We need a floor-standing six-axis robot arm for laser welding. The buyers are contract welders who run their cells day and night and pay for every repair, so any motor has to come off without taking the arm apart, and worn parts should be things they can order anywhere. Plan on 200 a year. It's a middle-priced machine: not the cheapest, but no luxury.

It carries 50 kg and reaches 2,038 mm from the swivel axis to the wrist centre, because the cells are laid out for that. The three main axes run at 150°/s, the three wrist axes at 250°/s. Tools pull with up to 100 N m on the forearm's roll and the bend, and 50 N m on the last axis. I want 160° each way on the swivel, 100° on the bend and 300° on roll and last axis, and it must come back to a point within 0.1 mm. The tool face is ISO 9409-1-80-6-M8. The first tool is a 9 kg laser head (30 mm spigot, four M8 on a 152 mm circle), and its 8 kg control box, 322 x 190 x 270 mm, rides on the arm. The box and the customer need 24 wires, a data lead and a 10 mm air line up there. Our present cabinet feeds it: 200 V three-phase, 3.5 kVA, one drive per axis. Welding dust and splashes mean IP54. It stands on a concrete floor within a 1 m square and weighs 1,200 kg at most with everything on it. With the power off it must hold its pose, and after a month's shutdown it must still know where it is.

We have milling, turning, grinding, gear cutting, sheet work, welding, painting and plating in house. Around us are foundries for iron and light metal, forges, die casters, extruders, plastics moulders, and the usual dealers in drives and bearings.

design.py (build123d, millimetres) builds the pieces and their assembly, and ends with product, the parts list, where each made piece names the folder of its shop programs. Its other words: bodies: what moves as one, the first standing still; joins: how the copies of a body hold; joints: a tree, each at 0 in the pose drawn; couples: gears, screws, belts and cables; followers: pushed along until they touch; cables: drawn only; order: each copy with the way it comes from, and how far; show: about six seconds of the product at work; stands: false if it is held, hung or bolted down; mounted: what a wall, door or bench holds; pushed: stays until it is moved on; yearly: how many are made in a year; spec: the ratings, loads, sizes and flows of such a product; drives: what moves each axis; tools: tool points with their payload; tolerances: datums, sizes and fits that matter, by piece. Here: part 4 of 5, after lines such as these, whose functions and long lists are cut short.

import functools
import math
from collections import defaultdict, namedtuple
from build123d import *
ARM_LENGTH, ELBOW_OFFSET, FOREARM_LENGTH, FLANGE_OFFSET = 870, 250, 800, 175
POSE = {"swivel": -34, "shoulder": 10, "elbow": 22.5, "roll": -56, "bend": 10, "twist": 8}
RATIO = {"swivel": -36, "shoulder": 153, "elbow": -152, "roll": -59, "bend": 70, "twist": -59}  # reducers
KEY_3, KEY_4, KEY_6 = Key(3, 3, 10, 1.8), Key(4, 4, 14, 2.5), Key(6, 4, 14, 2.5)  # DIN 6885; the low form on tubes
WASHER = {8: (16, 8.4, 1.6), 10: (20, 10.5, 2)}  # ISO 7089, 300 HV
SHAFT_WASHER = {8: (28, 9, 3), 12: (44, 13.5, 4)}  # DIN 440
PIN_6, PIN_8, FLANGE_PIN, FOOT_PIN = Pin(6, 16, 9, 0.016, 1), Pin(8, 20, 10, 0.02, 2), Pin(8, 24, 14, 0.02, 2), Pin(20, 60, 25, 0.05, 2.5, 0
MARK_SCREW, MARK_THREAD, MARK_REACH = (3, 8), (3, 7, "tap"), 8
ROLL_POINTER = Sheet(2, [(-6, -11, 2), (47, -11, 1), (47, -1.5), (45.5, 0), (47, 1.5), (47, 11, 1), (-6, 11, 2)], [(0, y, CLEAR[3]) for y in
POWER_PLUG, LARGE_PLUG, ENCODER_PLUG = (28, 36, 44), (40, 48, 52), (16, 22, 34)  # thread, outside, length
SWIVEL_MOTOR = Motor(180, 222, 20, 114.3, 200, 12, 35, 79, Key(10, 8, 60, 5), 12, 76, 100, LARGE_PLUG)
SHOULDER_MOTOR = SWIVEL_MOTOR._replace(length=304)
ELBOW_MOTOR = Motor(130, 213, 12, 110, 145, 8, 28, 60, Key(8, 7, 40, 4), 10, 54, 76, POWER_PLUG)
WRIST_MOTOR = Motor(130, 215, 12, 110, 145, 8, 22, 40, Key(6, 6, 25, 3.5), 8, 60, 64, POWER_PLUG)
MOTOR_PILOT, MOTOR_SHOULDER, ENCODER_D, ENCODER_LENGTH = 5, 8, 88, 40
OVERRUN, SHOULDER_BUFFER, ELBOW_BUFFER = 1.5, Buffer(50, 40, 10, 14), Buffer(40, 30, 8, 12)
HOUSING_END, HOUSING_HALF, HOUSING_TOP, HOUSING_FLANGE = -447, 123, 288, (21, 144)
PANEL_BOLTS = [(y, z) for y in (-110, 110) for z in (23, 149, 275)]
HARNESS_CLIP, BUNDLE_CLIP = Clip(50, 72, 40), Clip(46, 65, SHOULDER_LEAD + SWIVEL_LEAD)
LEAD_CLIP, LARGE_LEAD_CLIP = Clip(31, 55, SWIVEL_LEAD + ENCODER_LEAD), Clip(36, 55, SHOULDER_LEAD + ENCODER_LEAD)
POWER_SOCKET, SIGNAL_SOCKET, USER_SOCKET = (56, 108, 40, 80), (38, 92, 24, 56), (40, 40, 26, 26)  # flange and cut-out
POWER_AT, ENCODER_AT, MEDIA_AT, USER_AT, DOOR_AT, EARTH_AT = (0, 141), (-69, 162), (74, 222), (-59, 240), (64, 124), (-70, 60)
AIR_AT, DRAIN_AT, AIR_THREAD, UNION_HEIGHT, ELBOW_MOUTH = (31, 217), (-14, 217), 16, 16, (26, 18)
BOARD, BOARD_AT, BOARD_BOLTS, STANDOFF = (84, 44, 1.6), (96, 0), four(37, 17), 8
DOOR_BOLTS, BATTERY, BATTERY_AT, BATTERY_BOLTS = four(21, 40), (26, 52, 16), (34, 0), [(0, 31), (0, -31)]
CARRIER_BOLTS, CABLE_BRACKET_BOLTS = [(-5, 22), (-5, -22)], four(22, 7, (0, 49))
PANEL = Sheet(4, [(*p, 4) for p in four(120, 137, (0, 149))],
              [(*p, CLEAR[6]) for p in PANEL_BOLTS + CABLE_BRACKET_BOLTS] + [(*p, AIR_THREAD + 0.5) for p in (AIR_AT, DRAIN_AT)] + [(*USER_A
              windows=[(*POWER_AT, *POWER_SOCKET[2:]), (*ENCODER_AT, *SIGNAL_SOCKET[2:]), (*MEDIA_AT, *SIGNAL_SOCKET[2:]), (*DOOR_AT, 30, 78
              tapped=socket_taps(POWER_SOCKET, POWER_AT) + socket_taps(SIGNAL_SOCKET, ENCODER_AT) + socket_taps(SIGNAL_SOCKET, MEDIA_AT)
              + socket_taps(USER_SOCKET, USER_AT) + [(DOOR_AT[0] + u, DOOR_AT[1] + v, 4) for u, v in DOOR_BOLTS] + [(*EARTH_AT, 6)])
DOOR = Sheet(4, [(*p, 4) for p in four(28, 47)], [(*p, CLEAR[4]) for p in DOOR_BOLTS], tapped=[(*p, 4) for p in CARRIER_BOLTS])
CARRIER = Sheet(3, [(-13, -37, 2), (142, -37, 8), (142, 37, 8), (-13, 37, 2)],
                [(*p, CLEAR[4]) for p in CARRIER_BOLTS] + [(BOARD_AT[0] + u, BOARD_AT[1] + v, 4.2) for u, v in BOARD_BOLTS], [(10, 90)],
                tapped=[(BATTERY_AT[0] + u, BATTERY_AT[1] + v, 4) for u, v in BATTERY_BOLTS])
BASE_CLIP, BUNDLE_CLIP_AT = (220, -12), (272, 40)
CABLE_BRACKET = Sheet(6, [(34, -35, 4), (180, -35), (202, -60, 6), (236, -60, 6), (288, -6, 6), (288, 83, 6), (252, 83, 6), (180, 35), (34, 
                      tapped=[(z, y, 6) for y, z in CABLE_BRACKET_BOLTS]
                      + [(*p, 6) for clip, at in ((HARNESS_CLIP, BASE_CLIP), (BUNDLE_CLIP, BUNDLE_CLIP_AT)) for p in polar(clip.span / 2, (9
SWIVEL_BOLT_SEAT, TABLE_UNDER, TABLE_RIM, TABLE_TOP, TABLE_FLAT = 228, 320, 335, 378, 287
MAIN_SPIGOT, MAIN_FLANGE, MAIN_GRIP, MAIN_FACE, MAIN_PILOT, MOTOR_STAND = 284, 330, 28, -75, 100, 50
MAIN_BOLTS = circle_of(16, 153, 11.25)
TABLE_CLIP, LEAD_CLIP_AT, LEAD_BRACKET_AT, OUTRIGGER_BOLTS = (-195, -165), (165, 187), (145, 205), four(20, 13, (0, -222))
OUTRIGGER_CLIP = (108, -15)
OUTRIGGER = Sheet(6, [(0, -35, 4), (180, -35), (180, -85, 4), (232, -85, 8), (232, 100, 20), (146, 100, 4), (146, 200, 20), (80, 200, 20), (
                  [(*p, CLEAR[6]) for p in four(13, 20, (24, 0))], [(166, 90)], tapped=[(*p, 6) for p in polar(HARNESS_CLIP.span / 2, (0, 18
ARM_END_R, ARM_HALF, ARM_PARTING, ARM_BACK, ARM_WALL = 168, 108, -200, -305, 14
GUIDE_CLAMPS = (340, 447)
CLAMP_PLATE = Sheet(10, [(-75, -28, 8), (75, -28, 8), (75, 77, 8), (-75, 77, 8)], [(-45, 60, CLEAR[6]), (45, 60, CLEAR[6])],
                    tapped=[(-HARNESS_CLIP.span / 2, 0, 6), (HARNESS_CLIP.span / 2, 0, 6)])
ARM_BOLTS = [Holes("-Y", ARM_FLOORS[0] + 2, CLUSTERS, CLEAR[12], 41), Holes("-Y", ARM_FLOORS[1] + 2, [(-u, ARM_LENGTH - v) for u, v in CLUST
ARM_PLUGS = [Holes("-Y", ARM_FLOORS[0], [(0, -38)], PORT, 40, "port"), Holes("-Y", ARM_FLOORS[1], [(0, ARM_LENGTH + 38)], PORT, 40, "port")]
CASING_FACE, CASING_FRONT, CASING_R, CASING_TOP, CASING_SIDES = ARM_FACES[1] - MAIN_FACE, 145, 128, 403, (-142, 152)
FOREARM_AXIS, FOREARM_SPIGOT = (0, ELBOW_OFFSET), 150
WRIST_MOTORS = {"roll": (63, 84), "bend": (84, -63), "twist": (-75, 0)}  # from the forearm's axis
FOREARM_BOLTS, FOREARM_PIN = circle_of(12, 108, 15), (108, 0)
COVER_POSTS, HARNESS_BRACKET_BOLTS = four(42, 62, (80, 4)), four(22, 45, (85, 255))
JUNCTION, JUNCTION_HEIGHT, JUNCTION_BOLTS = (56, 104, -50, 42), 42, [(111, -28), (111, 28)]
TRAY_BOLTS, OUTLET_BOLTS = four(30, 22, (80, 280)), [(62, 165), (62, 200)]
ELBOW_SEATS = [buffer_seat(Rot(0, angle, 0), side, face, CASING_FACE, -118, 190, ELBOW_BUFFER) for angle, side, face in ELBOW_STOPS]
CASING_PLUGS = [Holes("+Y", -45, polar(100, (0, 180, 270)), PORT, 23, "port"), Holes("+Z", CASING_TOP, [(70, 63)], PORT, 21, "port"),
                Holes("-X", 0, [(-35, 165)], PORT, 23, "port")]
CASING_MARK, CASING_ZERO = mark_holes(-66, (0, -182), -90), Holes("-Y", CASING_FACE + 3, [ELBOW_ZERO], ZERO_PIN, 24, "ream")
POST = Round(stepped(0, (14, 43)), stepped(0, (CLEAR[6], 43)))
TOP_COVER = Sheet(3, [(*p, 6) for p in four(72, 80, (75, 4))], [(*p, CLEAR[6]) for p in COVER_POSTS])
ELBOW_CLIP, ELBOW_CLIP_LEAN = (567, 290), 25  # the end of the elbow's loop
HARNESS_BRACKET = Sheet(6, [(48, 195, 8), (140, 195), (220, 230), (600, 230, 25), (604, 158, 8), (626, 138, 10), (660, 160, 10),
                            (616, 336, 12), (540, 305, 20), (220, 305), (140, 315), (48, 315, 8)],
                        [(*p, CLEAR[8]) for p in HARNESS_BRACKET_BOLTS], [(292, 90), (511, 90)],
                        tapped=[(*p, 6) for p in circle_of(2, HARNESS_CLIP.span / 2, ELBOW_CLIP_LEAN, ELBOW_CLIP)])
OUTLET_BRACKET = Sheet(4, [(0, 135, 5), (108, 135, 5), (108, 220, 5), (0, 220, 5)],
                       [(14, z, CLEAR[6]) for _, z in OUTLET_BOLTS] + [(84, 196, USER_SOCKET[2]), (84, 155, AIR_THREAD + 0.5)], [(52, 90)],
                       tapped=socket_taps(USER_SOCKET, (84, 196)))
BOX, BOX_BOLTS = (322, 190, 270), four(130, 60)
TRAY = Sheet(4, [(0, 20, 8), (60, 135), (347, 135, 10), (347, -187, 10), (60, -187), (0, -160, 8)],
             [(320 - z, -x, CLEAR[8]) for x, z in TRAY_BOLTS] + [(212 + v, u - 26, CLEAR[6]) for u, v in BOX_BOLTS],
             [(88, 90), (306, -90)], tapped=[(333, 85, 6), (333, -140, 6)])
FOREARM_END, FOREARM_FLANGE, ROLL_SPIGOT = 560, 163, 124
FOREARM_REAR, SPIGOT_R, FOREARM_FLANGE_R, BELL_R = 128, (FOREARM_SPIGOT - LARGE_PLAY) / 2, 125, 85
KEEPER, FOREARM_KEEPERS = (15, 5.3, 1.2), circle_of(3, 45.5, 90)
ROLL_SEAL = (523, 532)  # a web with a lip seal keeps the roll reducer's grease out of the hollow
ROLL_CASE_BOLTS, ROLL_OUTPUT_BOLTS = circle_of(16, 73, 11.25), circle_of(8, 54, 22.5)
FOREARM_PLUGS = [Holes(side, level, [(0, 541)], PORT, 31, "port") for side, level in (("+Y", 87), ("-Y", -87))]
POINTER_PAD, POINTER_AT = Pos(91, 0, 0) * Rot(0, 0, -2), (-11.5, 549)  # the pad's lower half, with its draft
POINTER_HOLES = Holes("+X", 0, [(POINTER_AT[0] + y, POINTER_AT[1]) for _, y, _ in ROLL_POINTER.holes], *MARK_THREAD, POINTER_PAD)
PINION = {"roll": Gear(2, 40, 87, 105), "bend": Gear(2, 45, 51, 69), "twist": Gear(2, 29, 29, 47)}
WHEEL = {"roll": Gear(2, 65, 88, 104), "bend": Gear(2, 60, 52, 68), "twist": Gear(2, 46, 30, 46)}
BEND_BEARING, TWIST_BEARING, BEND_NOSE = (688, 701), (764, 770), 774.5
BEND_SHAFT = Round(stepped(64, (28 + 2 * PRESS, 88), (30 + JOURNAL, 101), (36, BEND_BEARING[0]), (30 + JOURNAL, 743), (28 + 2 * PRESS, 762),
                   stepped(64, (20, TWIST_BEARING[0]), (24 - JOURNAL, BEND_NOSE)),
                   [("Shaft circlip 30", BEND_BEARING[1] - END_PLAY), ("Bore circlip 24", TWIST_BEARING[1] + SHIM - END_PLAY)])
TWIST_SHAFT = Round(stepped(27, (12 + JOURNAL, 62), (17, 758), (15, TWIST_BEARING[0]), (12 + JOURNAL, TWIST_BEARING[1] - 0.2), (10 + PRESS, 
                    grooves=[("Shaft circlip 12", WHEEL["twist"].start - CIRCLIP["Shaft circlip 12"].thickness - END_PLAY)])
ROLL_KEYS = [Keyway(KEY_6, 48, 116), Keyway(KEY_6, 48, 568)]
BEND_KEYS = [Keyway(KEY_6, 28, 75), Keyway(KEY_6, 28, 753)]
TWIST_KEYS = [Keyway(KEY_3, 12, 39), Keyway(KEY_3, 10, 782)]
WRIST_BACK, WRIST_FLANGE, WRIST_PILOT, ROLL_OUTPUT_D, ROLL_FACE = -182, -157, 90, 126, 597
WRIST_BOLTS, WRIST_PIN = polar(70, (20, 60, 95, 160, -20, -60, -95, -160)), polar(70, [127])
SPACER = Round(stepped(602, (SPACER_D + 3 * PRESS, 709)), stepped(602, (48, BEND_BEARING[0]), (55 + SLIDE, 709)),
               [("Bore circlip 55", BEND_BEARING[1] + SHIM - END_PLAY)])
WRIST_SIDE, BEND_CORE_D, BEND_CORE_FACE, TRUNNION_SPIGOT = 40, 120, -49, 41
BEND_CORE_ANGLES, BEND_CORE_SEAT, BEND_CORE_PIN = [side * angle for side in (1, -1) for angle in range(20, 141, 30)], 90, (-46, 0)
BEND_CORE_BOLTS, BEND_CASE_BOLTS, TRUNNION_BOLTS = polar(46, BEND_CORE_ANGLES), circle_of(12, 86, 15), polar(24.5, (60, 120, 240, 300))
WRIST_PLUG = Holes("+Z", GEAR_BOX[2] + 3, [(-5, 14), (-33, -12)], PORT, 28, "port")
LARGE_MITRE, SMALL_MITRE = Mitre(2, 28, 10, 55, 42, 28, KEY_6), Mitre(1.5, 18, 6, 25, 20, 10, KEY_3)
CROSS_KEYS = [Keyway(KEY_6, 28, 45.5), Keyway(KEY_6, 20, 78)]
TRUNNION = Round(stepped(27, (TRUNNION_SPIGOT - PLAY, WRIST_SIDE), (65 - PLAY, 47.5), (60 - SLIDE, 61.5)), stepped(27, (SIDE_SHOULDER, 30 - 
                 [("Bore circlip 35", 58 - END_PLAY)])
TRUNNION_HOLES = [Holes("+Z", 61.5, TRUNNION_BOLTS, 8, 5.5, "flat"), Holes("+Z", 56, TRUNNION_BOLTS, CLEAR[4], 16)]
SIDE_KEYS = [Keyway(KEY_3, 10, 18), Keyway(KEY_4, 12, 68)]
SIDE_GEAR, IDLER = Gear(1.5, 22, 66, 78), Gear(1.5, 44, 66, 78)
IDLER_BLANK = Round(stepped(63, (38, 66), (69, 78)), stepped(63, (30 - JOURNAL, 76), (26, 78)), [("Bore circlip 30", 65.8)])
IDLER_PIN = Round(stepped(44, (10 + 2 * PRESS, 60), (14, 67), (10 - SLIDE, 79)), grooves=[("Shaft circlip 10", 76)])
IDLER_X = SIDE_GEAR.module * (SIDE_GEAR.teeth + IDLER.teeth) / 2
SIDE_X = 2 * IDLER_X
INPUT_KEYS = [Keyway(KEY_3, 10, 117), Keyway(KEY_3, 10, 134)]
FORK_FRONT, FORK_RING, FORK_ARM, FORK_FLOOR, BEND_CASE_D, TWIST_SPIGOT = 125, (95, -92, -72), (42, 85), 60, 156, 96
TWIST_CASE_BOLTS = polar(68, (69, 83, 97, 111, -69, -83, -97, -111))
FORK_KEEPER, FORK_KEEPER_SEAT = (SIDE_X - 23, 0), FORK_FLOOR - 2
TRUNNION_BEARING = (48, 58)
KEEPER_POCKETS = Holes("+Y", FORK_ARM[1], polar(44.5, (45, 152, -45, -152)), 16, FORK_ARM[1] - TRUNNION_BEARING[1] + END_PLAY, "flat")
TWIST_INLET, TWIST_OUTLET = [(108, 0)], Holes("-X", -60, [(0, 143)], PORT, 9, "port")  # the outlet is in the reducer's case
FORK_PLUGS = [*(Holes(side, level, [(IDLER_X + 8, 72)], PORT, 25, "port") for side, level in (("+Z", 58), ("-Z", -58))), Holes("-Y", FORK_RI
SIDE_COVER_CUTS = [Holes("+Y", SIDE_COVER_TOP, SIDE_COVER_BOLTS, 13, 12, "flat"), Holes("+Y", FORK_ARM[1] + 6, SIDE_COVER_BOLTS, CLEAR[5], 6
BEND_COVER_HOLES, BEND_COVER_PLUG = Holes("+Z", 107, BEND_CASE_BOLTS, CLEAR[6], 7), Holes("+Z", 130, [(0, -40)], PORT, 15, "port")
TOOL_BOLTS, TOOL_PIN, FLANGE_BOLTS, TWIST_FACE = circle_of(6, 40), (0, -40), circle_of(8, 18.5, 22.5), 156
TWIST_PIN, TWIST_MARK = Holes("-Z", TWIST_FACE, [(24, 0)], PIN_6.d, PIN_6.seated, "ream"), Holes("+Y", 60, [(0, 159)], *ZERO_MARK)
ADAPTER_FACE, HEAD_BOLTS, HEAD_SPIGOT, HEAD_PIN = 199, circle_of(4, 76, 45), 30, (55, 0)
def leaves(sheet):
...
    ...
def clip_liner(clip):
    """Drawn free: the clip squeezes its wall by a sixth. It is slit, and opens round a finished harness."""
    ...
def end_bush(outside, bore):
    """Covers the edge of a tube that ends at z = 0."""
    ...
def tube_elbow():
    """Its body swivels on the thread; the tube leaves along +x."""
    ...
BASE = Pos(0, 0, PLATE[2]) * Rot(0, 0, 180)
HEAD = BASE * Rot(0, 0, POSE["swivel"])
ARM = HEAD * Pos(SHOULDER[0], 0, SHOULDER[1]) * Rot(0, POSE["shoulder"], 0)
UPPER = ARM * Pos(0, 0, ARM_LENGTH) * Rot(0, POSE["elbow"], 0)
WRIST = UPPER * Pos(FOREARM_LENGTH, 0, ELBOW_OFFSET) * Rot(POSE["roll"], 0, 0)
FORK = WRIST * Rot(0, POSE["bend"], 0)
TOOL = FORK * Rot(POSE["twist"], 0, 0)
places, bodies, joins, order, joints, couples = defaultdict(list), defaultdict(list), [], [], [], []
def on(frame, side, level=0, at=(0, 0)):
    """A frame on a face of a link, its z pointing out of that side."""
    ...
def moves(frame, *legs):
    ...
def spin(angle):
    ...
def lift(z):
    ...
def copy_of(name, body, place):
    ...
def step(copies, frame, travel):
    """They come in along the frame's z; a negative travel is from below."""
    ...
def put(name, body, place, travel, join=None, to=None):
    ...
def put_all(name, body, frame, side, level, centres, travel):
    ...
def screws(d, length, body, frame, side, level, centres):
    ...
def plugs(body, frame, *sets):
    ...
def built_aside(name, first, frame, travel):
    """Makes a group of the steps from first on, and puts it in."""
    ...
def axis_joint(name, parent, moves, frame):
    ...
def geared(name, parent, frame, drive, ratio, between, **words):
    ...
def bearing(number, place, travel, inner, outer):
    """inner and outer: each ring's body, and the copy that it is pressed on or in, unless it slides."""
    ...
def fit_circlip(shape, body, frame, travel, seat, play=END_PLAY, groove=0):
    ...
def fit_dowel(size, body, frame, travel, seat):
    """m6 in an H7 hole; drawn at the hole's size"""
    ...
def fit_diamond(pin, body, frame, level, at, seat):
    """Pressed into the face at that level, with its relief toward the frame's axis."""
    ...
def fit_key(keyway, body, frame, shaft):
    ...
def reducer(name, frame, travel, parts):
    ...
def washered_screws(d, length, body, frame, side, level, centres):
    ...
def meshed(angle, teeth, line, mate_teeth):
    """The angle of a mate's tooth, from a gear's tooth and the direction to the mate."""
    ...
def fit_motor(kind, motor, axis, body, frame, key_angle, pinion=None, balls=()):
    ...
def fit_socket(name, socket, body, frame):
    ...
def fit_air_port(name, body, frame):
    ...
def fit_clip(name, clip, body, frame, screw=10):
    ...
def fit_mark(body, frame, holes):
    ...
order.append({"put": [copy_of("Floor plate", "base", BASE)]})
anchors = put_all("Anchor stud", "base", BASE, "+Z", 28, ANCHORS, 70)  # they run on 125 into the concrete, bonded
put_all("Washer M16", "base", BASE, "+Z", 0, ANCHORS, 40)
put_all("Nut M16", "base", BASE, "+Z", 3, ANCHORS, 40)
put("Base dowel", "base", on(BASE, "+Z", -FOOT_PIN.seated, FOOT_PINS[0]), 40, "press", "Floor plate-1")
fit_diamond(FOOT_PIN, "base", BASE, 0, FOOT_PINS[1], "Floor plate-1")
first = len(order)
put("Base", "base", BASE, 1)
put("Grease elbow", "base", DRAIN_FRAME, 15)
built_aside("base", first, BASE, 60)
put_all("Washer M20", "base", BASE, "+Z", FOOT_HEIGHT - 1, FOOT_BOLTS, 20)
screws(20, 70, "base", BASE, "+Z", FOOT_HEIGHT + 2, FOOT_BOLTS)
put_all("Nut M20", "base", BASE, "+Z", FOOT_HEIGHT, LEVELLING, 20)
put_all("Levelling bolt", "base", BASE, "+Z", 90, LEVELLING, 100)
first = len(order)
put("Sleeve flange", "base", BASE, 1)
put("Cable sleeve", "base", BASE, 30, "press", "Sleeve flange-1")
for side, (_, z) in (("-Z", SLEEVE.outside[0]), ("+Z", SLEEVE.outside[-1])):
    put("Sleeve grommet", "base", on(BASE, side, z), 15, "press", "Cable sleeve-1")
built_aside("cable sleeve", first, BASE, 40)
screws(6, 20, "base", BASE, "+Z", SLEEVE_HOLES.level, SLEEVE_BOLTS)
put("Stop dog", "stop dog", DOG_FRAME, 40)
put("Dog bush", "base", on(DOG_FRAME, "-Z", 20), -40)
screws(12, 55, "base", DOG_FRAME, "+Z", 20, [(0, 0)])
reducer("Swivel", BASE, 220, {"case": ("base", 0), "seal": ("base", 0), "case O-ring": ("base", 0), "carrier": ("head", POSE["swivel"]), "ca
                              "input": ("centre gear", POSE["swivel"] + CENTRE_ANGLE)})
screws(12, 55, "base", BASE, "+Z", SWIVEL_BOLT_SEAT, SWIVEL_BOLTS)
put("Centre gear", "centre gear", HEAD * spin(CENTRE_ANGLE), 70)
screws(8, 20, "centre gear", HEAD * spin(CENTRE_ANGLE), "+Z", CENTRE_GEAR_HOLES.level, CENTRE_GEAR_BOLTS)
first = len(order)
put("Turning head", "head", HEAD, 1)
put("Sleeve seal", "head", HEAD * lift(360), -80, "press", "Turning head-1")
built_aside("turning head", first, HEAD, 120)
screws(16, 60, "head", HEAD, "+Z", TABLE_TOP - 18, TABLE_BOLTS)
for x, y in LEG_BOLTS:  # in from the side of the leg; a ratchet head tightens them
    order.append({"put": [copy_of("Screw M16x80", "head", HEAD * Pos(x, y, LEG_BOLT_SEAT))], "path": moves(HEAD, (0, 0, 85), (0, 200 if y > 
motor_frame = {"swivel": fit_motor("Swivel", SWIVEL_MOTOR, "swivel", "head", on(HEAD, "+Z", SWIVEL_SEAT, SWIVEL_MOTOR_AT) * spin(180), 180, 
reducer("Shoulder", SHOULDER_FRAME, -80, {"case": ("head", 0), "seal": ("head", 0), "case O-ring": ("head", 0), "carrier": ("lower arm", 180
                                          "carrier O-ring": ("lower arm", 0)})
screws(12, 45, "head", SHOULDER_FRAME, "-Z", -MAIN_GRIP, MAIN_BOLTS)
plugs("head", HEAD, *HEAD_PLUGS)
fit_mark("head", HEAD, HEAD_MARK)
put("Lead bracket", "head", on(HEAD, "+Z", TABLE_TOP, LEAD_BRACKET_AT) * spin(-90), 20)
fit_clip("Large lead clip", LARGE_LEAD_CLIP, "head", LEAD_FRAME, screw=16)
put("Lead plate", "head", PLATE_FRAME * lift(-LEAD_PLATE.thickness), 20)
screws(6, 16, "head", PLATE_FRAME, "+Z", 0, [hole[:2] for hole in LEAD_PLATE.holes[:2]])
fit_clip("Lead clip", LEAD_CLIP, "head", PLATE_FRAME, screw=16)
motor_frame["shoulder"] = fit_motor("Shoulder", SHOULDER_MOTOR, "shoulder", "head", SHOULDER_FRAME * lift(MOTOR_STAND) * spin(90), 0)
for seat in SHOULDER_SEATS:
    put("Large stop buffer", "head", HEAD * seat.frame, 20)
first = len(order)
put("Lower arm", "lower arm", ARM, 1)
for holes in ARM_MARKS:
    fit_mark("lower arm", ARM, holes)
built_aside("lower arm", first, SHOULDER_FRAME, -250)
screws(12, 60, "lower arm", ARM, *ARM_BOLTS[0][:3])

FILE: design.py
# elbow
ELBOW_FRAME, FORE = on(UPPER, "+Y", CASING_FACE), on(UPPER, "+X", 0, FOREARM_AXIS)
first = len(order)
put("Elbow casing", "upper arm", UPPER, 1)
fit_diamond(PIN_8, "upper arm", FORE, CASING_FRONT, FOREARM_PIN, "Elbow casing-1")
reducer("Elbow", ELBOW_FRAME, -90, {"case": ("upper arm", 0), "seal": ("upper arm", 0), "case O-ring": ("upper arm", 0), "carrier": ("lower arm", -POSE["elbow"]),
                                    "carrier O-ring": ("lower arm", 0)})
screws(12, 45, "upper arm", ELBOW_FRAME, "-Z", -MAIN_GRIP, MAIN_BOLTS)
plugs("upper arm", UPPER, *CASING_PLUGS)
fit_mark("upper arm", UPPER, CASING_MARK)
for seat in ELBOW_SEATS:
    put("Stop buffer", "upper arm", UPPER * seat.frame, 20)
built_aside("elbow", first, ELBOW_FRAME, 120)
screws(12, 60, "lower arm", ARM, *ARM_BOLTS[1][:3])
plugs("lower arm", ARM, *ARM_PLUGS)
motor_frame["elbow"] = fit_motor("Elbow", ELBOW_MOTOR, "elbow", "upper arm", ELBOW_FRAME * lift(MOTOR_STAND) * spin(180), 0)
axis_joint("elbow", "lower arm", "upper arm", ELBOW_FRAME * lift(-MAIN_GRIP))
geared("elbow rotor", "upper arm", ELBOW_FRAME * lift(100), "elbow", RATIO["elbow"], ["Elbow reducer input-1", "Elbow reducer carrier-1"], unit=True)

# forearm, with its three shafts one inside the other
ROLLED = FORE * spin(POSE["roll"])
APEX = ROLLED * lift(FOREARM_LENGTH) * Rot(180, 0, 0)
first = len(order)
put("Forearm", "upper arm", FORE, 1)
bearing("6010", FORE * lift(FOREARM_REAR), -30, ("roll shaft", "Roll shaft-1"), ("upper arm", "Forearm-1"))
put_all("Keeper washer", "upper arm", FORE, "-Z", FOREARM_REAR, FOREARM_KEEPERS, 10)
screws(5, 10, "upper arm", FORE, "-Z", FOREARM_REAR - KEEPER[2], FOREARM_KEEPERS)
put("Roll shaft", "roll shaft", FORE, 470)
put("Roll shaft seal", "upper arm", FORE * lift(ROLL_SEAL[0]), 80, "press", "Forearm-1")
plugs("upper arm", FORE, *FOREARM_PLUGS)
for keyway in ROLL_KEYS:
    fit_key(keyway, "roll shaft", FORE, "Roll shaft-1")
put("Roll wheel", "roll shaft", FORE, -40, "press", "Roll shaft-1")
reducer("Roll", FORE, 60, {"case": ("upper arm", 0), "seal": ("upper arm", 0), "case O-ring": ("upper arm", 0), "output": ("wrist", POSE["roll"]), "input": ("roll shaft", 0)})
screws(6, 30, "upper arm", FORE, "+Z", 578, ROLL_CASE_BOLTS)
start = len(order)
put("Roll flange", "wrist", ROLLED, 1)  # it lies on the press's anvil for its pin and tube, so the reducer's bearings take no force
fit_diamond(PIN_6, "wrist", ROLLED, FOREARM_LENGTH + WRIST_BACK, *WRIST_PIN, "Roll flange-1")
put("Spacer tube", "wrist", ROLLED, 20, "press", "Roll flange-1")
built_aside("roll flange", start, ROLLED, 20)
screws(8, 25, "wrist", ROLLED, "+Z", 609, ROLL_OUTPUT_BOLTS)
start = len(order)
put("Bend shaft", "bend shaft", ROLLED, 1)
bearing("6006", ROLLED * lift(BEND_BEARING[0]), 95, ("bend shaft", "Bend shaft-1"), ("wrist",))
fit_circlip(BEND_SHAFT, "bend shaft", ROLLED, 80, "Bend shaft-1")
built_aside("bend shaft", start, ROLLED, 660)
put("Shim 45", "wrist", ROLLED * lift(BEND_BEARING[1]), 80)  # picked so that the circlip just goes in
fit_circlip(SPACER, "wrist", ROLLED, 80, "Spacer tube-1")
put("Mitre spacer", "bend shaft", ROLLED, 80)
put("Shim 28", "bend shaft", APEX * lift(LARGE_MITRE.mount), -40)
fit_key(BEND_KEYS[1], "bend shaft", ROLLED, "Bend shaft-1")
put("Bend mitre gear", "bend shaft", APEX, -40, "press", "Bend shaft-1")  # the shaft's other end is backed, so no bearing takes the press
bearing("6006", FORE * lift(88), -40, ("bend shaft", "Bend shaft-1"), ("roll shaft",))
fit_key(BEND_KEYS[0], "bend shaft", ROLLED, "Bend shaft-1")
put("Bend wheel", "bend shaft", ROLLED, -40, "press", "Bend shaft-1")
put("Twist shaft", "twist shaft", ROLLED, 770)
step([copy_of("Bearing 6901 " + part, body, ROLLED * lift(TWIST_BEARING[0]))  # a flat sleeve presses both its rings at once
      for part, body in (("inner ring", "twist shaft"), ("balls", "twist shaft by bend"), ("outer ring", "bend shaft"))], ROLLED, 40)
joins += [["Bearing 6901 inner ring-1", "Twist shaft-1", "press"], ["Bearing 6901 outer ring-1", "Bend shaft-1", "press"]]
put("Shim 17", "bend shaft", ROLLED * lift(TWIST_BEARING[1]), 25)
fit_circlip(BEND_SHAFT, "bend shaft", ROLLED, 25, "Bend shaft-1", groove=1)
put("Twist spacer", "twist shaft", ROLLED, 25)
put("Shim 10", "twist shaft", APEX * lift(SMALL_MITRE.mount), -20)
fit_key(TWIST_KEYS[1], "twist shaft", ROLLED, "Twist shaft-1")
put("Twist mitre gear", "twist shaft", APEX, -30, "press", "Twist shaft-1")
bearing("6201", ROLLED * lift(52), -40, ("twist shaft", "Twist shaft-1"), ("bend shaft",))
fit_key(TWIST_KEYS[0], "twist shaft", ROLLED, "Twist shaft-1")
put("Twist wheel", "twist shaft", ROLLED, -40, "press", "Twist shaft-1")
fit_circlip(TWIST_SHAFT, "twist shaft", ROLLED, -10, "Twist shaft-1")
built_aside("forearm", first, FORE, 150)
washered_screws(10, 35, "upper arm", FORE, "+Z", FOREARM_FLANGE, FOREARM_BOLTS)
for axis, socket_angle, balls in (("roll", -90, ()), ("bend", 0, ["bend rotor by roll"]), ("twist", -90, ["twist rotor by roll", "twist rotor by bend"])):
    y, z = WRIST_MOTORS[axis]
    tooth = meshed(0 if axis == "roll" else POSE["roll"], WHEEL[axis].teeth, math.degrees(math.atan2(z, y)), PINION[axis].teeth)
    motor_frame[axis] = fit_motor("Wrist", WRIST_MOTOR, axis, "upper arm", on(FORE, "-Z", 0, (y, z)) * spin(socket_angle), -tooth - socket_angle, axis.title() + " pinion", balls)

# wrist: its machined joints, the forearm's flange and the sleeve's flange are closed with liquid gasket, which isn't drawn
ROUND_SIDE, LONG_SIDE = on(WRIST, "-Y"), on(FORK, "+Y")
first = len(order)
put("Wrist body", "wrist", WRIST, 1)
fit_diamond(PIN_8, "wrist", ROUND_SIDE, -BEND_CORE_FACE, BEND_CORE_PIN, "Wrist body-1")
built_aside("wrist body", first, on(WRIST, "+X"), 190)
washered_screws(8, 40, "wrist", WRIST, "+X", WRIST_FLANGE - 2, WRIST_BOLTS)
put("Roll pointer", "upper arm", on(FORE * POINTER_PAD, "+X", 0, POINTER_AT) * spin(90), 10)
screws(*MARK_SCREW, "upper arm", FORE * POINTER_PAD, "+X", ROLL_POINTER.thickness, POINTER_HOLES.places)
step([copy_of("Bend fork", "fork", FORK)], on(FORK, "+X"), 200)
CROSS = ROUND_SIDE * spin(180 + 180 / LARGE_MITRE.teeth)
first = len(order)
put("Cross shaft", "cross shaft", CROSS, 1)
put("Shim 28", "cross shaft", CROSS * lift(LARGE_MITRE.mount), -30)
for keyway in CROSS_KEYS:
    fit_key(keyway, "cross shaft", CROSS, "Cross shaft-1")
put("Bend mitre gear", "cross shaft", CROSS, -30, "press", "Cross shaft-1")
reducer("Bend", ROUND_SIDE, 90, {"core": ("wrist", 0), "case": ("fork", -POSE["bend"]), "seal": ("fork", 0), "input": ("cross shaft", 180 + 180 / LARGE_MITRE.teeth)})
joins.append(["Bend reducer input-1", "Cross shaft-1", "press"])
built_aside("bend drive", first, ROUND_SIDE, 90)
screws(10, 60, "wrist", ROUND_SIDE, "+Z", BEND_CORE_SEAT, BEND_CORE_BOLTS)
bearing("6002", ROUND_SIDE * lift(116), 20, ("cross shaft", "Cross shaft-1"), ("fork",))
put("Bend cover", "fork", on(FORK, "-Y"), 40)
screws(6, 30, "fork", on(FORK, "-Y"), "+Z", BEND_COVER_HOLES.level, BEND_CASE_BOLTS)
plugs("fork", on(FORK, "-Y"), BEND_COVER_PLUG)
FIRST_ANGLE = 180 + 180 / SMALL_MITRE.teeth - POSE["bend"]
IDLER_ANGLE = meshed(FIRST_ANGLE, SIDE_GEAR.teeth, 0, IDLER.teeth)
SECOND_ANGLE = meshed(IDLER_ANGLE, IDLER.teeth, 0, SIDE_GEAR.teeth)
TRUNNION_FRAME = on(WRIST, "+Y")
for body, frame in (("first side shaft", LONG_SIDE * spin(FIRST_ANGLE)), ("second side shaft", LONG_SIDE * Pos(SIDE_X, 0) * spin(SECOND_ANGLE))):
    first = len(order)
    shaft = put("Side shaft", body, frame, 1)
    housing = ("wrist",) if body == "first side shaft" else ("fork",)
    bearing("6202", frame * lift(30), -40, (body, shaft), housing)
    bearing("6202", frame * lift(47), 40, (body, shaft), housing)
    if body == "first side shaft":
        put("Trunnion", "wrist", TRUNNION_FRAME, -60)
        fit_circlip(TRUNNION, "wrist", TRUNNION_FRAME, 25, "Trunnion-1")
    put("Shim 10", body, frame * lift(SMALL_MITRE.mount), -20)
    for keyway in SIDE_KEYS:
        fit_key(keyway, body, frame, shaft)
    put("Twist mitre gear", body, frame, -20, "press", shaft)
    put("Side gear", body, frame, 30, "press", shaft)
    built_aside(body, first, frame, 90)
screws(4, 25, "wrist", TRUNNION_FRAME, *TRUNNION_HOLES[1][:3])
put("Trunnion seal", "fork", LONG_SIDE * lift(FORK_ARM[0]), 50, "press", "Bend fork-1")
bearing("6812", LONG_SIDE * lift(TRUNNION_BEARING[0]), 50, ("wrist",), ("fork", "Bend fork-1"))
put_all("Keeper washer", "fork", FORK, "+Y", TRUNNION_BEARING[1], KEEPER_POCKETS.places, 30)
screws(5, 10, "fork", FORK, "+Y", TRUNNION_BEARING[1] + KEEPER[2], KEEPER_POCKETS.places)
keeper = copy_of("Keeper washer", "fork", on(FORK, "+Y", FORK_KEEPER_SEAT, FORK_KEEPER))
order.append({"put": [keeper], "path": moves(FORK, (0, 4, 0), (-10, 0, 0), (0, 30, 0))})
screws(5, 10, "fork", FORK, "+Y", FORK_KEEPER_SEAT + KEEPER[2], [FORK_KEEPER])
IDLER_FRAME = LONG_SIDE * Pos(IDLER_X, 0) * spin(IDLER_ANGLE)
put("Idler pin", "fork", IDLER_FRAME, 50, "press", "Bend fork-1")
first = len(order)
put("Idler gear", "idler", IDLER_FRAME, 1)
bearing("6200", IDLER_FRAME * lift(67), -20, ("fork",), ("idler", "Idler gear-1"))
fit_circlip(IDLER_BLANK, "idler", IDLER_FRAME, -10, "Idler gear-1", 0)
built_aside("idler", first, IDLER_FRAME, 30)
fit_circlip(IDLER_PIN, "fork", IDLER_FRAME, 10, "Idler pin-1")
NOSE, FLANGE = on(FORK, "+X"), on(TOOL, "+X")
INPUT_ANGLE = 180 / SMALL_MITRE.teeth - SECOND_ANGLE
first = len(order)
put("Input shaft", "input shaft", NOSE * spin(INPUT_ANGLE), 1)
put("Shim 10", "input shaft", NOSE * lift(SIDE_X + SMALL_MITRE.mount), -20)
for keyway in INPUT_KEYS:
    fit_key(keyway, "input shaft", NOSE * spin(INPUT_ANGLE), "Input shaft-1")
put("Twist mitre gear", "input shaft", NOSE * spin(INPUT_ANGLE) * lift(SIDE_X), -20, "press", "Input shaft-1")
reducer("Twist", NOSE, 30, {"case": ("fork", 0), "seal": ("fork", 0), "output": ("tool", POSE["twist"]), "input": ("input shaft", INPUT_ANGLE)})
joins.append(["Twist reducer input-1", "Input shaft-1", "press"])
built_aside("twist drive", first, NOSE, 40)
screws(6, 25, "fork", NOSE, "+Z", 135, TWIST_CASE_BOLTS)
step([copy_of("Side cover", "fork", FORK)], LONG_SIDE, 20)
screws(5, 16, "fork", FORK, *SIDE_COVER_CUTS[1][:3])
plugs("wrist", WRIST, WRIST_PLUG)
plugs("fork", FORK, *FORK_PLUGS)
plugs("fork", NOSE, TWIST_OUTLET)
first = len(order)
put("Tool flange", "tool", FLANGE, 1)  # both its pins are pressed in on the bench; the rear one slips into the reducer's pin hole
fit_diamond(PIN_6, "tool", FLANGE * Rot(180, 0, 0), -TWIST_FACE, *TWIST_PIN.places, "Tool flange-1")
fit_diamond(FLANGE_PIN, "tool", FLANGE, FLANGE_OFFSET, TOOL_PIN, "Tool flange-1")
built_aside("tool flange", first, FLANGE, 20)
screws(6, 16, "tool", FLANGE, "+Z", 162.5, FLANGE_BOLTS)

axis_joint("roll", "upper arm", "wrist", FORE * lift(566))
axis_joint("bend", "wrist", "fork", LONG_SIDE)
axis_joint("twist", "fork", "tool", NOSE * lift(136))
# The wrist is a differential: the bend motor turns with roll too, the twist motor with roll and bend. Each rotor or shaft has one real hinge;
# the shares are added over hinges in a row, whose middle bodies are its bearings' ball sets
SPUR = {axis: -WHEEL[axis].teeth / PINION[axis].teeth for axis in WHEEL}
MESH = {axis: [f"{axis.title()} pinion-1", f"{axis.title()} wheel-1"] for axis in WHEEL}
ROTOR = {axis: FORE * Pos(*at, -60) for axis, at in WRIST_MOTORS.items()}
geared("roll shaft", "upper arm", FORE * lift(136), "roll", RATIO["roll"], ["Roll reducer input-1", "Roll reducer output-1"], unit=True)
geared("roll rotor", "upper arm", ROTOR["roll"], "roll shaft", SPUR["roll"], MESH["roll"])
geared("cross shaft", "wrist", LONG_SIDE * lift(-80), "bend", RATIO["bend"], ["Bend reducer input-1", "Bend reducer case-1"], unit=True)
geared("bend shaft", "wrist", FORE * lift(696), "cross shaft", -1, ["Bend mitre gear-1", "Bend mitre gear-2"])
geared("bend rotor by roll", "upper arm", ROTOR["bend"], "roll", SPUR["bend"], MESH["bend"])
geared("bend rotor", "bend rotor by roll", ROTOR["bend"], "bend shaft", SPUR["bend"], MESH["bend"])
geared("input shaft", "fork", NOSE * lift(133), "twist", RATIO["twist"], ["Twist reducer input-1", "Twist reducer output-1"], unit=True)
geared("second side shaft", "fork", LONG_SIDE * Pos(SIDE_X, 0, 44), "input shaft", -1, ["Twist mitre gear-3", "Twist mitre gear-4"])
geared("idler", "fork", IDLER_FRAME * lift(71), "second side shaft", -SIDE_GEAR.teeth / IDLER.teeth, ["Idler gear-1", "Side gear-2"])
geared("first side shaft", "fork", LONG_SIDE * lift(44), "idler", -IDLER.teeth / SIDE_GEAR.teeth, ["Side gear-1", "Idler gear-1"])
geared("twist shaft by bend", "wrist", FORE * lift(768), "bend", 1, ["Twist mitre gear-1", "Twist mitre gear-2"])
geared("twist shaft", "twist shaft by bend", FORE * lift(768), "first side shaft", 1, ["Twist mitre gear-1", "Twist mitre gear-2"])
geared("twist rotor by roll", "upper arm", ROTOR["twist"], "roll", SPUR["twist"], MESH["twist"])
geared("twist rotor by bend", "twist rotor by roll", ROTOR["twist"], "twist shaft by bend", SPUR["twist"], MESH["twist"])
geared("twist rotor", "twist rotor by bend", ROTOR["twist"], "twist shaft", SPUR["twist"], MESH["twist"])

# harness guides
OUTRIGGER_FRAME = HEAD * Pos(0, -198, TABLE_TOP) * spin(-90)
put("Outrigger", "head", OUTRIGGER_FRAME, 20)
screws(6, 16, "head", HEAD, "+Z", TABLE_TOP + OUTRIGGER.thickness, OUTRIGGER_BOLTS)
CLIPS = {"table": on(HEAD, "+Z", TABLE_TOP, TABLE_CLIP), "outrigger": OUTRIGGER_FRAME * Pos(*OUTRIGGER_CLIP, OUTRIGGER.thickness)}
fit_clip("Harness clip", HARNESS_CLIP, "head", CLIPS["table"])
fit_clip("Harness clip", HARNESS_CLIP, "head", CLIPS["outrigger"], screw=8)
for z in GUIDE_CLAMPS:
    put("Clamp plate", "lower arm", on(ARM, "-Y", ARM_BACK, (0, z)), 20)
    screws(6, 20, "lower arm", on(ARM, "-Y", ARM_BACK, (0, z)), "+Z", CLAMP_PLATE.thickness, [hole[:2] for hole in CLAMP_PLATE.holes])
    fit_clip("Harness clip", HARNESS_CLIP, "lower arm", on(ARM, "-Y", ARM_BACK - CLAMP_PLATE.thickness, (0, z)))
BRACKET_FRAME = on(UPPER, "-Y", CASING_SIDES[0])
put("Harness bracket", "upper arm", BRACKET_FRAME, 10)
screws(8, 16, "upper arm", BRACKET_FRAME, "+Z", HARNESS_BRACKET.thickness, HARNESS_BRACKET_BOLTS)
CLIPS["elbow"] = BRACKET_FRAME * leaves(HARNESS_BRACKET)[2] * Pos(*ELBOW_CLIP, HARNESS_BRACKET.thickness) * spin(ELBOW_CLIP_LEAN)
fit_clip("Harness clip", HARNESS_CLIP, "upper arm", CLIPS["elbow"])
put("Harness breakout", "upper arm", UPPER, 20)
screws(6, 12, "upper arm", UPPER, "+Z", CASING_TOP + 3, JUNCTION_BOLTS)
put_all("Cover post", "upper arm", UPPER, "+Z", CASING_TOP, COVER_POSTS, 20)
COVER_Z = CASING_TOP + POST.outside[-1][1]
put("Top cover", "upper arm", UPPER * lift(COVER_Z), 20)
screws(6, 55, "upper arm", UPPER, "+Z", COVER_Z + TOP_COVER.thickness, COVER_POSTS)
OUTLET_FRAME = on(UPPER, "+Y", CASING_SIDES[1], (OUTLET_BOLTS[0][0] + 14, 0)) * spin(180)
OUTLET_FACE = OUTLET_FRAME * leaves(OUTLET_BRACKET)[1] * lift(OUTLET_BRACKET.thickness)
put("Outlet bracket", "upper arm", OUTLET_FRAME, 20)
screws(6, 12, "upper arm", UPPER, "+Y", CASING_SIDES[1] + OUTLET_BRACKET.thickness, OUTLET_BOLTS)
fit_socket("User socket", USER_SOCKET, "upper arm", OUTLET_FACE * Pos(84, 196))
fit_air_port("Air union", "upper arm", OUTLET_FACE * Pos(84, 155))
AIR_FRAME = OUTLET_FACE * Pos(84, 155, UNION_HEIGHT) * spin(-80)
put("Air elbow", "upper arm", AIR_FRAME, 12)

# connector panel with the encoders' battery
PANEL_X = HOUSING_END - PANEL.thickness
SHELF_FRAME = on(BASE, "+X", HOUSING_END) * spin(90)
CLIPS["base"], BUNDLE_FRAME = (SHELF_FRAME * leaves(CABLE_BRACKET)[1] * Pos(*at) * Rot(180, 0, -90) for at in (BASE_CLIP, BUNDLE_CLIP_AT))
first = len(order)
put("Connector panel", "base", on(BASE, "+X", PANEL_X), 1)
put("Cable bracket", "base", SHELF_FRAME, 20)
screws(6, 10, "base", BASE, "-X", PANEL_X, CABLE_BRACKET_BOLTS)
fit_clip("Harness clip", HARNESS_CLIP, "base", CLIPS["base"])
fit_clip("Bundle clip", BUNDLE_CLIP, "base", BUNDLE_FRAME)
for name, socket, at in (("Power socket", POWER_SOCKET, POWER_AT), ("Signal socket", SIGNAL_SOCKET, ENCODER_AT),
                         ("Signal socket", SIGNAL_SOCKET, MEDIA_AT), ("User socket", USER_SOCKET, USER_AT)):
    fit_socket(name, socket, "base", on(BASE, "-X", PANEL_X, at))
for name, at in (("Air union", AIR_AT), ("Grease union", DRAIN_AT)):
    fit_air_port(name, "base", on(BASE, "-X", PANEL_X, at))
put("Grease plug", "base", on(BASE, "-X", PANEL_X - UNION_HEIGHT, DRAIN_AT), 20)
put("Toothed washer", "base", on(BASE, "+X", HOUSING_END, EARTH_AT), 10)
put("Earth lug", "base", on(BASE, "+X", HOUSING_END + 0.7, EARTH_AT), 10)
screws(6, 12, "base", BASE, "+X", HOUSING_END + 1.7, [EARTH_AT])
put("Nut M6", "base", on(BASE, "-X", PANEL_X, EARTH_AT), 10)
built_aside("connector panel", first, on(BASE, "-X"), 240)
put_all("Toothed washer", "base", BASE, "-X", PANEL_X, PANEL_BOLTS, 10)  # they bite through the paint, and earth the base

screws(6, 12, "base", BASE, "-X", PANEL_X - 0.7, PANEL_BOLTS)
DOOR_FRAME = on(BASE, "+X", PANEL_X - DOOR.thickness, DOOR_AT)
CARRIER_FRAME = DOOR_FRAME * lift(DOOR.thickness) * leaves(CARRIER)[1]
BOARD_FRAME, BATTERY_FRAME = CARRIER_FRAME * Pos(*BOARD_AT, STANDOFF), CARRIER_FRAME * Pos(*BATTERY_AT, CARRIER.thickness)
first = len(order)
put("Battery door", "base", DOOR_FRAME, 1)
put("Battery carrier", "base", DOOR_FRAME * lift(DOOR.thickness), 10)
screws(4, 8, "base", DOOR_FRAME, "+Z", DOOR.thickness + CARRIER.thickness, CARRIER_BOLTS)
joins += [[standoff, "Battery carrier-1", "press"] for standoff in put_all("Board standoff", "base", BOARD_FRAME, "+Z", -STANDOFF, BOARD_BOLTS, -15)]
put("Battery board", "base", BOARD_FRAME, 15)
screws(3, 8, "base", BOARD_FRAME, "+Z", BOARD[2], BOARD_BOLTS)
put("Battery pack", "base", BATTERY_FRAME, 20)
screws(4, 6, "base", BATTERY_FRAME, "+Z", 3, BATTERY_BOLTS)
built_aside("battery door", first, DOOR_FRAME, -150)
screws(4, 8, "base", DOOR_FRAME, "-Z", 0, DOOR_BOLTS)

# process equipment
TRAY_FRAME = on(UPPER, "+Y", CASING_SIDES[1], (0, 320)) * spin(90)
BOX_FRAME = TRAY_FRAME * leaves(TRAY)[1] * Pos(212, -26, TRAY.thickness) * spin(-90)
put("Box tray", "upper arm", TRAY_FRAME, 20)
screws(8, 16, "upper arm", UPPER, "+Y", CASING_SIDES[1] + TRAY.thickness, TRAY_BOLTS)
put("Head control box", "upper arm", BOX_FRAME, 100)
screws(6, 16, "upper arm", BOX_FRAME, "-Z", -TRAY.thickness, BOX_BOLTS)
screws(6, 10, "upper arm", TRAY_FRAME * leaves(TRAY)[2], "+Z", TRAY.thickness, [hole[:2] for hole in TRAY.tapped])
# Turned toward the forearm, this long head meets it 8 degrees before the bend's end; the controller keeps it out of that zone.
first = len(order)
put("Head adapter", "tool", FLANGE, 1)
fit_dowel("6x16", "tool", on(FLANGE, "+Z", ADAPTER_FACE - 8, HEAD_PIN), 20, "Head adapter-1")
built_aside("head adapter", first, FLANGE, 20)
screws(8, 25, "tool", FLANGE, "+Z", ADAPTER_FACE - 10, TOOL_BOLTS)
put("Laser head", "tool", FLANGE, 20)
put_all("Screw M8x25", "tool", FLANGE, "+Z", ADAPTER_FACE + 12, HEAD_BOLTS, 240)


def copies(name, piece):
    return [place * piece for place in places[name]]


if __name__ == "__main__":
    assembly = Compound(children=[
        *copies("Floor plate", make_floor_plate()),  # Floor plate
        *copies("Anchor stud", bush(16, 0, -60, 0)),  # Anchor stud
        *copies("Washer M16", bush(30, 17, 0, 3)),  # Washer M16
        *copies("Nut M16", hex_nut(16, 14.8)),  # Nut M16
        *copies("Base dowel", locating_pin(FOOT_PIN, diamond=False)),  # Base dowel
        *copies("Diamond pin 20x60", locating_pin(FOOT_PIN)),  # Diamond pin 20x60
        *copies("Base", make_base()),  # Base
        *copies("Grease elbow", tube_elbow()),  # Grease elbow
        *copies("Washer M20", bush(37, 21, 0, 3)),  # Washer M20
        *copies("Screw M20x70", cap_screw(20, 70)),  # Screw M20x70
        *copies("Nut M20", hex_nut(20, 18)),  # Nut M20
        *copies("Levelling bolt", hex_bolt(20, 90)),  # Levelling bolt
        *copies("Sleeve flange", make_sleeve_flange()),  # Sleeve flange
        *copies("Cable sleeve", make_cable_sleeve()),  # Cable sleeve
        *copies("Sleeve grommet", end_bush(135, 123)),  # Sleeve grommet
        *copies("Screw M6x20", cap_screw(6, 20)),  # Screw M6x20
        *copies("Stop dog", make_stop_dog()),  # Stop dog
        *copies("Dog bush", make_dog_bush()),  # Dog bush
        *copies("Swivel reducer case", swivel_case()),  # Swivel reducer case
        *copies("Swivel reducer seal", lip_seal(392, 370, 298, 310)),  # Swivel reducer seal
        *copies("Swivel reducer case O-ring", o_ring(*O_RING["swivel case"])),  # Swivel reducer case O-ring
        *copies("Swivel reducer carrier", swivel_carrier()),  # Swivel reducer carrier
        *copies("Swivel reducer carrier O-ring", o_ring(*O_RING["swivel carrier"])),  # Swivel reducer carrier O-ring
        *copies("Swivel reducer input", swivel_input()),  # Swivel reducer input
        *copies("Screw M12x55", cap_screw(12, 55)),  # Screw M12x55
        *copies("Centre gear", make_centre_gear()),  # Centre gear
        *copies("Screw M8x20", cap_screw(8, 20)),  # Screw M8x20
        *copies("Turning head", make_turning_head()),  # Turning head
        *copies("Sleeve seal", lip_seal(160, 135, 0, 12)),  # Sleeve seal
        *copies("Screw M16x60", cap_screw(16, 60)),  # Screw M16x60
        *copies("Screw M16x80", cap_screw(16, 80)),  # Screw M16x80
        *copies("Swivel motor stator", motor_stator(SWIVEL_MOTOR)),  # Swivel motor stator
        *copies("Swivel motor brake", motor_brake(SWIVEL_MOTOR)),  # Swivel motor brake
        *copies("Swivel motor encoder", motor_encoder(SWIVEL_MOTOR)),  # Swivel motor encoder
        *copies("Swivel motor encoder board", encoder_board(SWIVEL_MOTOR)),  # Swivel motor encoder board
        *copies("Swivel motor seal", motor_seal(SWIVEL_MOTOR)),  # Swivel motor seal
        *copies("Swivel motor O-ring", o_ring(SWIVEL_MOTOR.pilot, -MOTOR_PILOT / 2)),  # Swivel motor O-ring
        *copies("Swivel motor rotor", motor_rotor(SWIVEL_MOTOR)),  # Swivel motor rotor
        *copies("Swivel motor bearing", motor_balls(SWIVEL_MOTOR)),  # Swivel motor bearing
        *copies("Swivel pinion", make_swivel_pinion()),  # Swivel pinion
        *copies("Bearing 6011 inner ring", bearing_ring("6011", "inner")),  # Bearing 6011 inner ring
        *copies("Bearing 6011 outer ring", bearing_ring("6011", "outer")),  # Bearing 6011 outer ring
        *copies("Shaft washer M12", washer(*SHAFT_WASHER[12])),  # Shaft washer M12
        *copies("Screw M12x25 with thread lock", cap_screw(12, 25)),  # Screw M12x25 with thread lock
        *copies("Screw M10x25 with thread lock", cap_screw(10, 25)),  # Screw M10x25 with thread lock
        *copies("Screw M12x40", cap_screw(12, 40)),  # Screw M12x40
        *copies("Motor power plug", cable_plug(*POWER_PLUG)),  # Motor power plug
        *copies("Large motor power plug", cable_plug(*LARGE_PLUG)),  # Large motor power plug
        *copies("Encoder plug", cable_plug(*ENCODER_PLUG)),  # Encoder plug
        *copies("Shoulder reducer case", main_case()),  # Shoulder reducer case
        *copies("Shoulder reducer seal", lip_seal(274, 256, -70, -60)),  # Shoulder reducer seal
        *copies("Shoulder reducer case O-ring", o_ring(*O_RING["main case"])),  # Shoulder reducer case O-ring
        *copies("Shoulder reducer carrier", main_carrier()),  # Shoulder reducer carrier
        *copies("Shoulder reducer carrier O-ring", o_ring(*O_RING["main carrier"])),  # Shoulder reducer carrier O-ring
        *copies("Shoulder reducer input", main_input(SHOULDER_MOTOR)),  # Shoulder reducer input
        *copies("Screw M12x45", cap_screw(12, 45)),  # Screw M12x45
        *copies("Grease plug", grease_plug()),  # Grease plug
        *copies("Lead bracket", make_lead_bracket()),  # Lead bracket
        *copies("Large lead clip liner", clip_liner(LARGE_LEAD_CLIP)),  # Large lead clip liner
        *copies("Large lead clip", pipe_clip(LARGE_LEAD_CLIP)),  # Large lead clip
        *copies("Lead plate", make_lead_plate()),  # Lead plate
        *copies("Lead clip liner", clip_liner(LEAD_CLIP)),  # Lead clip liner
        *copies("Lead clip", pipe_clip(LEAD_CLIP)),  # Lead clip
        *copies("Screw M6x16", cap_screw(6, 16)),  # Screw M6x16
        *copies("Shoulder motor stator", motor_stator(SHOULDER_MOTOR)),  # Shoulder motor stator
        *copies("Shoulder motor brake", motor_brake(SHOULDER_MOTOR)),  # Shoulder motor brake
        *copies("Shoulder motor encoder", motor_encoder(SHOULDER_MOTOR)),  # Shoulder motor encoder
        *copies("Shoulder motor encoder board", encoder_board(SHOULDER_MOTOR)),  # Shoulder motor encoder board
        *copies("Shoulder motor seal", motor_seal(SHOULDER_MOTOR)),  # Shoulder motor seal
        *copies("Shoulder motor O-ring", o_ring(SHOULDER_MOTOR.pilot, -MOTOR_PILOT / 2)),  # Shoulder motor O-ring
        *copies("Shoulder motor rotor", motor_rotor(SHOULDER_MOTOR)),  # Shoulder motor rotor
        *copies("Shoulder motor bearing", motor_balls(SHOULDER_MOTOR)),  # Shoulder motor bearing
        *copies("Stop buffer", stop_buffer(ELBOW_BUFFER)),  # Stop buffer
        *copies("Large stop buffer", stop_buffer(SHOULDER_BUFFER)),  # Large stop buffer
        *copies("Screw M8x25", cap_screw(8, 25)),  # Screw M8x25
        *copies("Lower arm", make_lower_arm()),  # Lower arm
        *copies("Mark plate", make_mark_plate()),  # Mark plate
        *copies("Screw M3x8", cap_screw(3, 8)),  # Screw M3x8
        *copies("Screw M12x60", cap_screw(12, 60)),  # Screw M12x60
        *copies("Elbow casing", make_elbow_casing()),  # Elbow casing
        *copies("Elbow reducer case", main_case()),  # Elbow reducer case
        *copies("Elbow reducer seal", lip_seal(274, 256, -70, -60)),  # Elbow reducer seal
        *copies("Elbow reducer case O-ring", o_ring(*O_RING["main case"])),  # Elbow reducer case O-ring
        *copies("Elbow reducer carrier", main_carrier()),  # Elbow reducer carrier
        *copies("Elbow reducer carrier O-ring", o_ring(*O_RING["main carrier"])),  # Elbow reducer carrier O-ring
        *copies("Elbow reducer input", main_input(ELBOW_MOTOR)),  # Elbow reducer input
        *copies("Elbow motor stator", motor_stator(ELBOW_MOTOR)),  # Elbow motor stator
        *copies("Elbow motor brake", motor_brake(ELBOW_MOTOR)),  # Elbow motor brake
        *copies("Elbow motor encoder", motor_encoder(ELBOW_MOTOR)),  # Elbow motor encoder
        *copies("Elbow motor encoder board", encoder_board(ELBOW_MOTOR)),  # Elbow motor encoder board
        *copies("Elbow motor seal", motor_seal(ELBOW_MOTOR)),  # Elbow motor seal
        *copies("Elbow motor O-ring", o_ring(ELBOW_MOTOR.pilot, -MOTOR_PILOT / 2)),  # Elbow motor O-ring
        *copies("Elbow motor rotor", motor_rotor(ELBOW_MOTOR)),  # Elbow motor rotor
        *copies("Elbow motor bearing", motor_balls(ELBOW_MOTOR)),  # Elbow motor bearing
        *copies("Forearm", make_forearm()),  # Forearm
        *copies("Diamond pin 8x20", locating_pin(PIN_8)),  # Diamond pin 8x20
        *copies("Bearing 6010 inner ring", bearing_ring("6010", "inner")),  # Bearing 6010 inner ring
        *copies("Bearing 6010 outer ring", bearing_ring("6010", "outer")),  # Bearing 6010 outer ring
        *copies("Keeper washer", washer(*KEEPER)),  # Keeper washer
        *copies("Screw M5x10", cap_screw(5, 10)),  # Screw M5x10
        *copies("Roll shaft", make_roll_shaft()),  # Roll shaft
        *copies("Roll shaft seal", lip_seal(80, 50, 0, 8)),  # Roll shaft seal
        *copies("Key 6x4x14", parallel_key(KEY_6)),  # Key 6x4x14
        *copies("Roll wheel", make_roll_wheel()),  # Roll wheel
        *copies("Roll reducer case", roll_case()),  # Roll reducer case
        *copies("Roll reducer seal", lip_seal(120, 106, 573, 578)),  # Roll reducer seal
        *copies("Roll reducer case O-ring", o_ring(*O_RING["roll case"])),  # Roll reducer case O-ring
        *copies("Roll reducer output", roll_output()),  # Roll reducer output
        *copies("Roll reducer input", roll_input()),  # Roll reducer input
        *copies("Screw M6x30", cap_screw(6, 30)),  # Screw M6x30
        *copies("Roll flange", make_roll_flange()),  # Roll flange
        *copies("Roll pointer", make_roll_pointer()),  # Roll pointer
        *copies("Spacer tube", make_spacer_tube()),  # Spacer tube
        *copies("Shim 45", shim(45)),  # Shim 45
        *copies("Bore circlip 55", circlip("Bore circlip 55")),  # Bore circlip 55
        *copies("Dowel 6x16", bush(6, 0, 0, 16)),  # Dowel 6x16
        *copies("Bearing 6006 inner ring", bearing_ring("6006", "inner")),  # Bearing 6006 inner ring
        *copies("Bearing 6006 outer ring", bearing_ring("6006", "outer")),  # Bearing 6006 outer ring
        *copies("Bend shaft", make_bend_shaft()),  # Bend shaft
        *copies("Bend wheel", make_bend_wheel()),  # Bend wheel
        *copies("Shaft circlip 30", circlip("Shaft circlip 30")),  # Shaft circlip 30
        *copies("Mitre spacer", make_mitre_spacer()),  # Mitre spacer
        *copies("Shim 28", shim(28)),  # Shim 28
        *copies("Bend mitre gear", mitre_gear(LARGE_MITRE)),  # Bend mitre gear
        *copies("Bearing 6201 inner ring", bearing_ring("6201", "inner")),  # Bearing 6201 inner ring
        *copies("Bearing 6201 outer ring", bearing_ring("6201", "outer")),  # Bearing 6201 outer ring
        *copies("Twist shaft", make_twist_shaft()),  # Twist shaft
        *copies("Key 3x3x10", parallel_key(KEY_3)),  # Key 3x3x10
        *copies("Twist wheel", make_twist_wheel()),  # Twist wheel
        *copies("Shaft circlip 12", circlip("Shaft circlip 12")),  # Shaft circlip 12
        *copies("Bearing 6901 inner ring", bearing_ring("6901", "bare inner")),  # Bearing 6901 inner ring
        *copies("Bearing 6901 balls", bearing_ring("6901", "balls")),  # Bearing 6901 balls
        *copies("Bearing 6901 outer ring", bearing_ring("6901", "outer")),  # Bearing 6901 outer ring
        *copies("Shim 17", shim(17)),  # Shim 17
        *copies("Bore circlip 24", circlip("Bore circlip 24")),  # Bore circlip 24
        *copies("Twist spacer", make_twist_spacer()),  # Twist spacer
        *copies("Shim 10", shim(10)),  # Shim 10
        *copies("Twist mitre gear", mitre_gear(SMALL_MITRE)),  # Twist mitre gear
        *copies("Washer M10", washer(*WASHER[10])),  # Washer M10
        *copies("Screw M10x35", cap_screw(10, 35)),  # Screw M10x35
        *copies("Wrist motor stator", motor_stator(WRIST_MOTOR)),  # Wrist motor stator
        *copies("Wrist motor brake", motor_brake(WRIST_MOTOR)),  # Wrist motor brake
        *copies("Wrist motor encoder", motor_encoder(WRIST_MOTOR)),  # Wrist motor encoder
        *copies("Wrist motor encoder board", encoder_board(WRIST_MOTOR)),  # Wrist motor encoder board
        *copies("Wrist motor seal", motor_seal(WRIST_MOTOR)),  # Wrist motor seal
        *copies("Wrist motor O-ring", o_ring(WRIST_MOTOR.pilot, -MOTOR_PILOT / 2)),  # Wrist motor O-ring
        *copies("Wrist motor rotor", motor_rotor(WRIST_MOTOR)),  # Wrist motor rotor
        *copies("Wrist motor bearing", motor_balls(WRIST_MOTOR)),  # Wrist motor bearing
        *copies("Roll pinion", make_roll_pinion()),  # Roll pinion
        *copies("Shaft washer M8", washer(*SHAFT_WASHER[8])),  # Shaft washer M8
        *copies("Screw M8x25 with thread lock", cap_screw(8, 25)),  # Screw M8x25 with thread lock
        *copies("Bend pinion", make_bend_pinion()),  # Bend pinion
        *copies("Twist pinion", make_twist_pinion()),  # Twist pinion
        *copies("Wrist body", make_wrist_body()),  # Wrist body
        *copies("Washer M8", washer(*WASHER[8])),  # Washer M8
        *copies("Screw M8x40", cap_screw(8, 40)),  # Screw M8x40
        *copies("Bend fork", make_bend_fork()),  # Bend fork
        *copies("Cross shaft", make_cross_shaft()),  # Cross shaft
        *copies("Bend reducer core", bend_core()),  # Bend reducer core
        *copies("Bend reducer case", bend_case()),  # Bend reducer case
        *copies("Bend reducer seal", lip_seal(138, BEND_CORE_D, 54, 61)),  # Bend reducer seal
        *copies("Bend reducer input", bend_input()),  # Bend reducer input
        *copies("Screw M10x60", cap_screw(10, 60)),  # Screw M10x60
        *copies("Bearing 6002 inner ring", bearing_ring("6002", "inner")),  # Bearing 6002 inner ring
        *copies("Bearing 6002 outer ring", bearing_ring("6002", "outer")),  # Bearing 6002 outer ring
        *copies("Bend cover", make_bend_cover()),  # Bend cover
        *copies("Trunnion", make_trunnion()),  # Trunnion
        *copies("Bore circlip 35", circlip("Bore circlip 35")),  # Bore circlip 35
        *copies("Trunnion seal", lip_seal(75, 65, 0, 5)),  # Trunnion seal
        *copies("Screw M4x25", cap_screw(4, 25)),  # Screw M4x25
        *copies("Bearing 6812 inner ring", bearing_ring("6812", "inner")),  # Bearing 6812 inner ring
        *copies("Bearing 6812 outer ring", bearing_ring("6812", "outer")),  # Bearing 6812 outer ring
        *copies("Side shaft", make_side_shaft()),  # Side shaft
        *copies("Bearing 6202 inner ring", bearing_ring("6202", "inner")),  # Bearing 6202 inner ring
        *copies("Bearing 6202 outer ring", bearing_ring("6202", "outer")),  # Bearing 6202 outer ring
        *copies("Key 4x4x14", parallel_key(KEY_4)),  # Key 4x4x14
        *copies("Side gear", make_side_gear()),  # Side gear
        *copies("Idler pin", make_idler_pin()),  # Idler pin
        *copies("Bearing 6200 inner ring", bearing_ring("6200", "inner")),  # Bearing 6200 inner ring
        *copies("Bearing 6200 outer ring", bearing_ring("6200", "outer")),  # Bearing 6200 outer ring
        *copies("Idler gear", make_idler_gear()),  # Idler gear
        *copies("Bore circlip 30", circlip("Bore circlip 30")),  # Bore circlip 30
        *copies("Shaft circlip 10", circlip("Shaft circlip 10")),  # Shaft circlip 10
        *copies("Input shaft", make_input_shaft()),  # Input shaft
        *copies("Twist reducer case", twist_case()),  # Twist reducer case
        *copies("Twist reducer seal", lip_seal(100, 86, 146, 152)),  # Twist reducer seal
        *copies("Twist reducer output", twist_output()),  # Twist reducer output
        *copies("Twist reducer input", twist_input()),  # Twist reducer input
        *copies("Screw M6x25", cap_screw(6, 25)),  # Screw M6x25
        *copies("Side cover", make_side_cover()),  # Side cover
        *copies("Screw M5x16", cap_screw(5, 16)),  # Screw M5x16
        *copies("Diamond pin 6x16", locating_pin(PIN_6)),  # Diamond pin 6x16
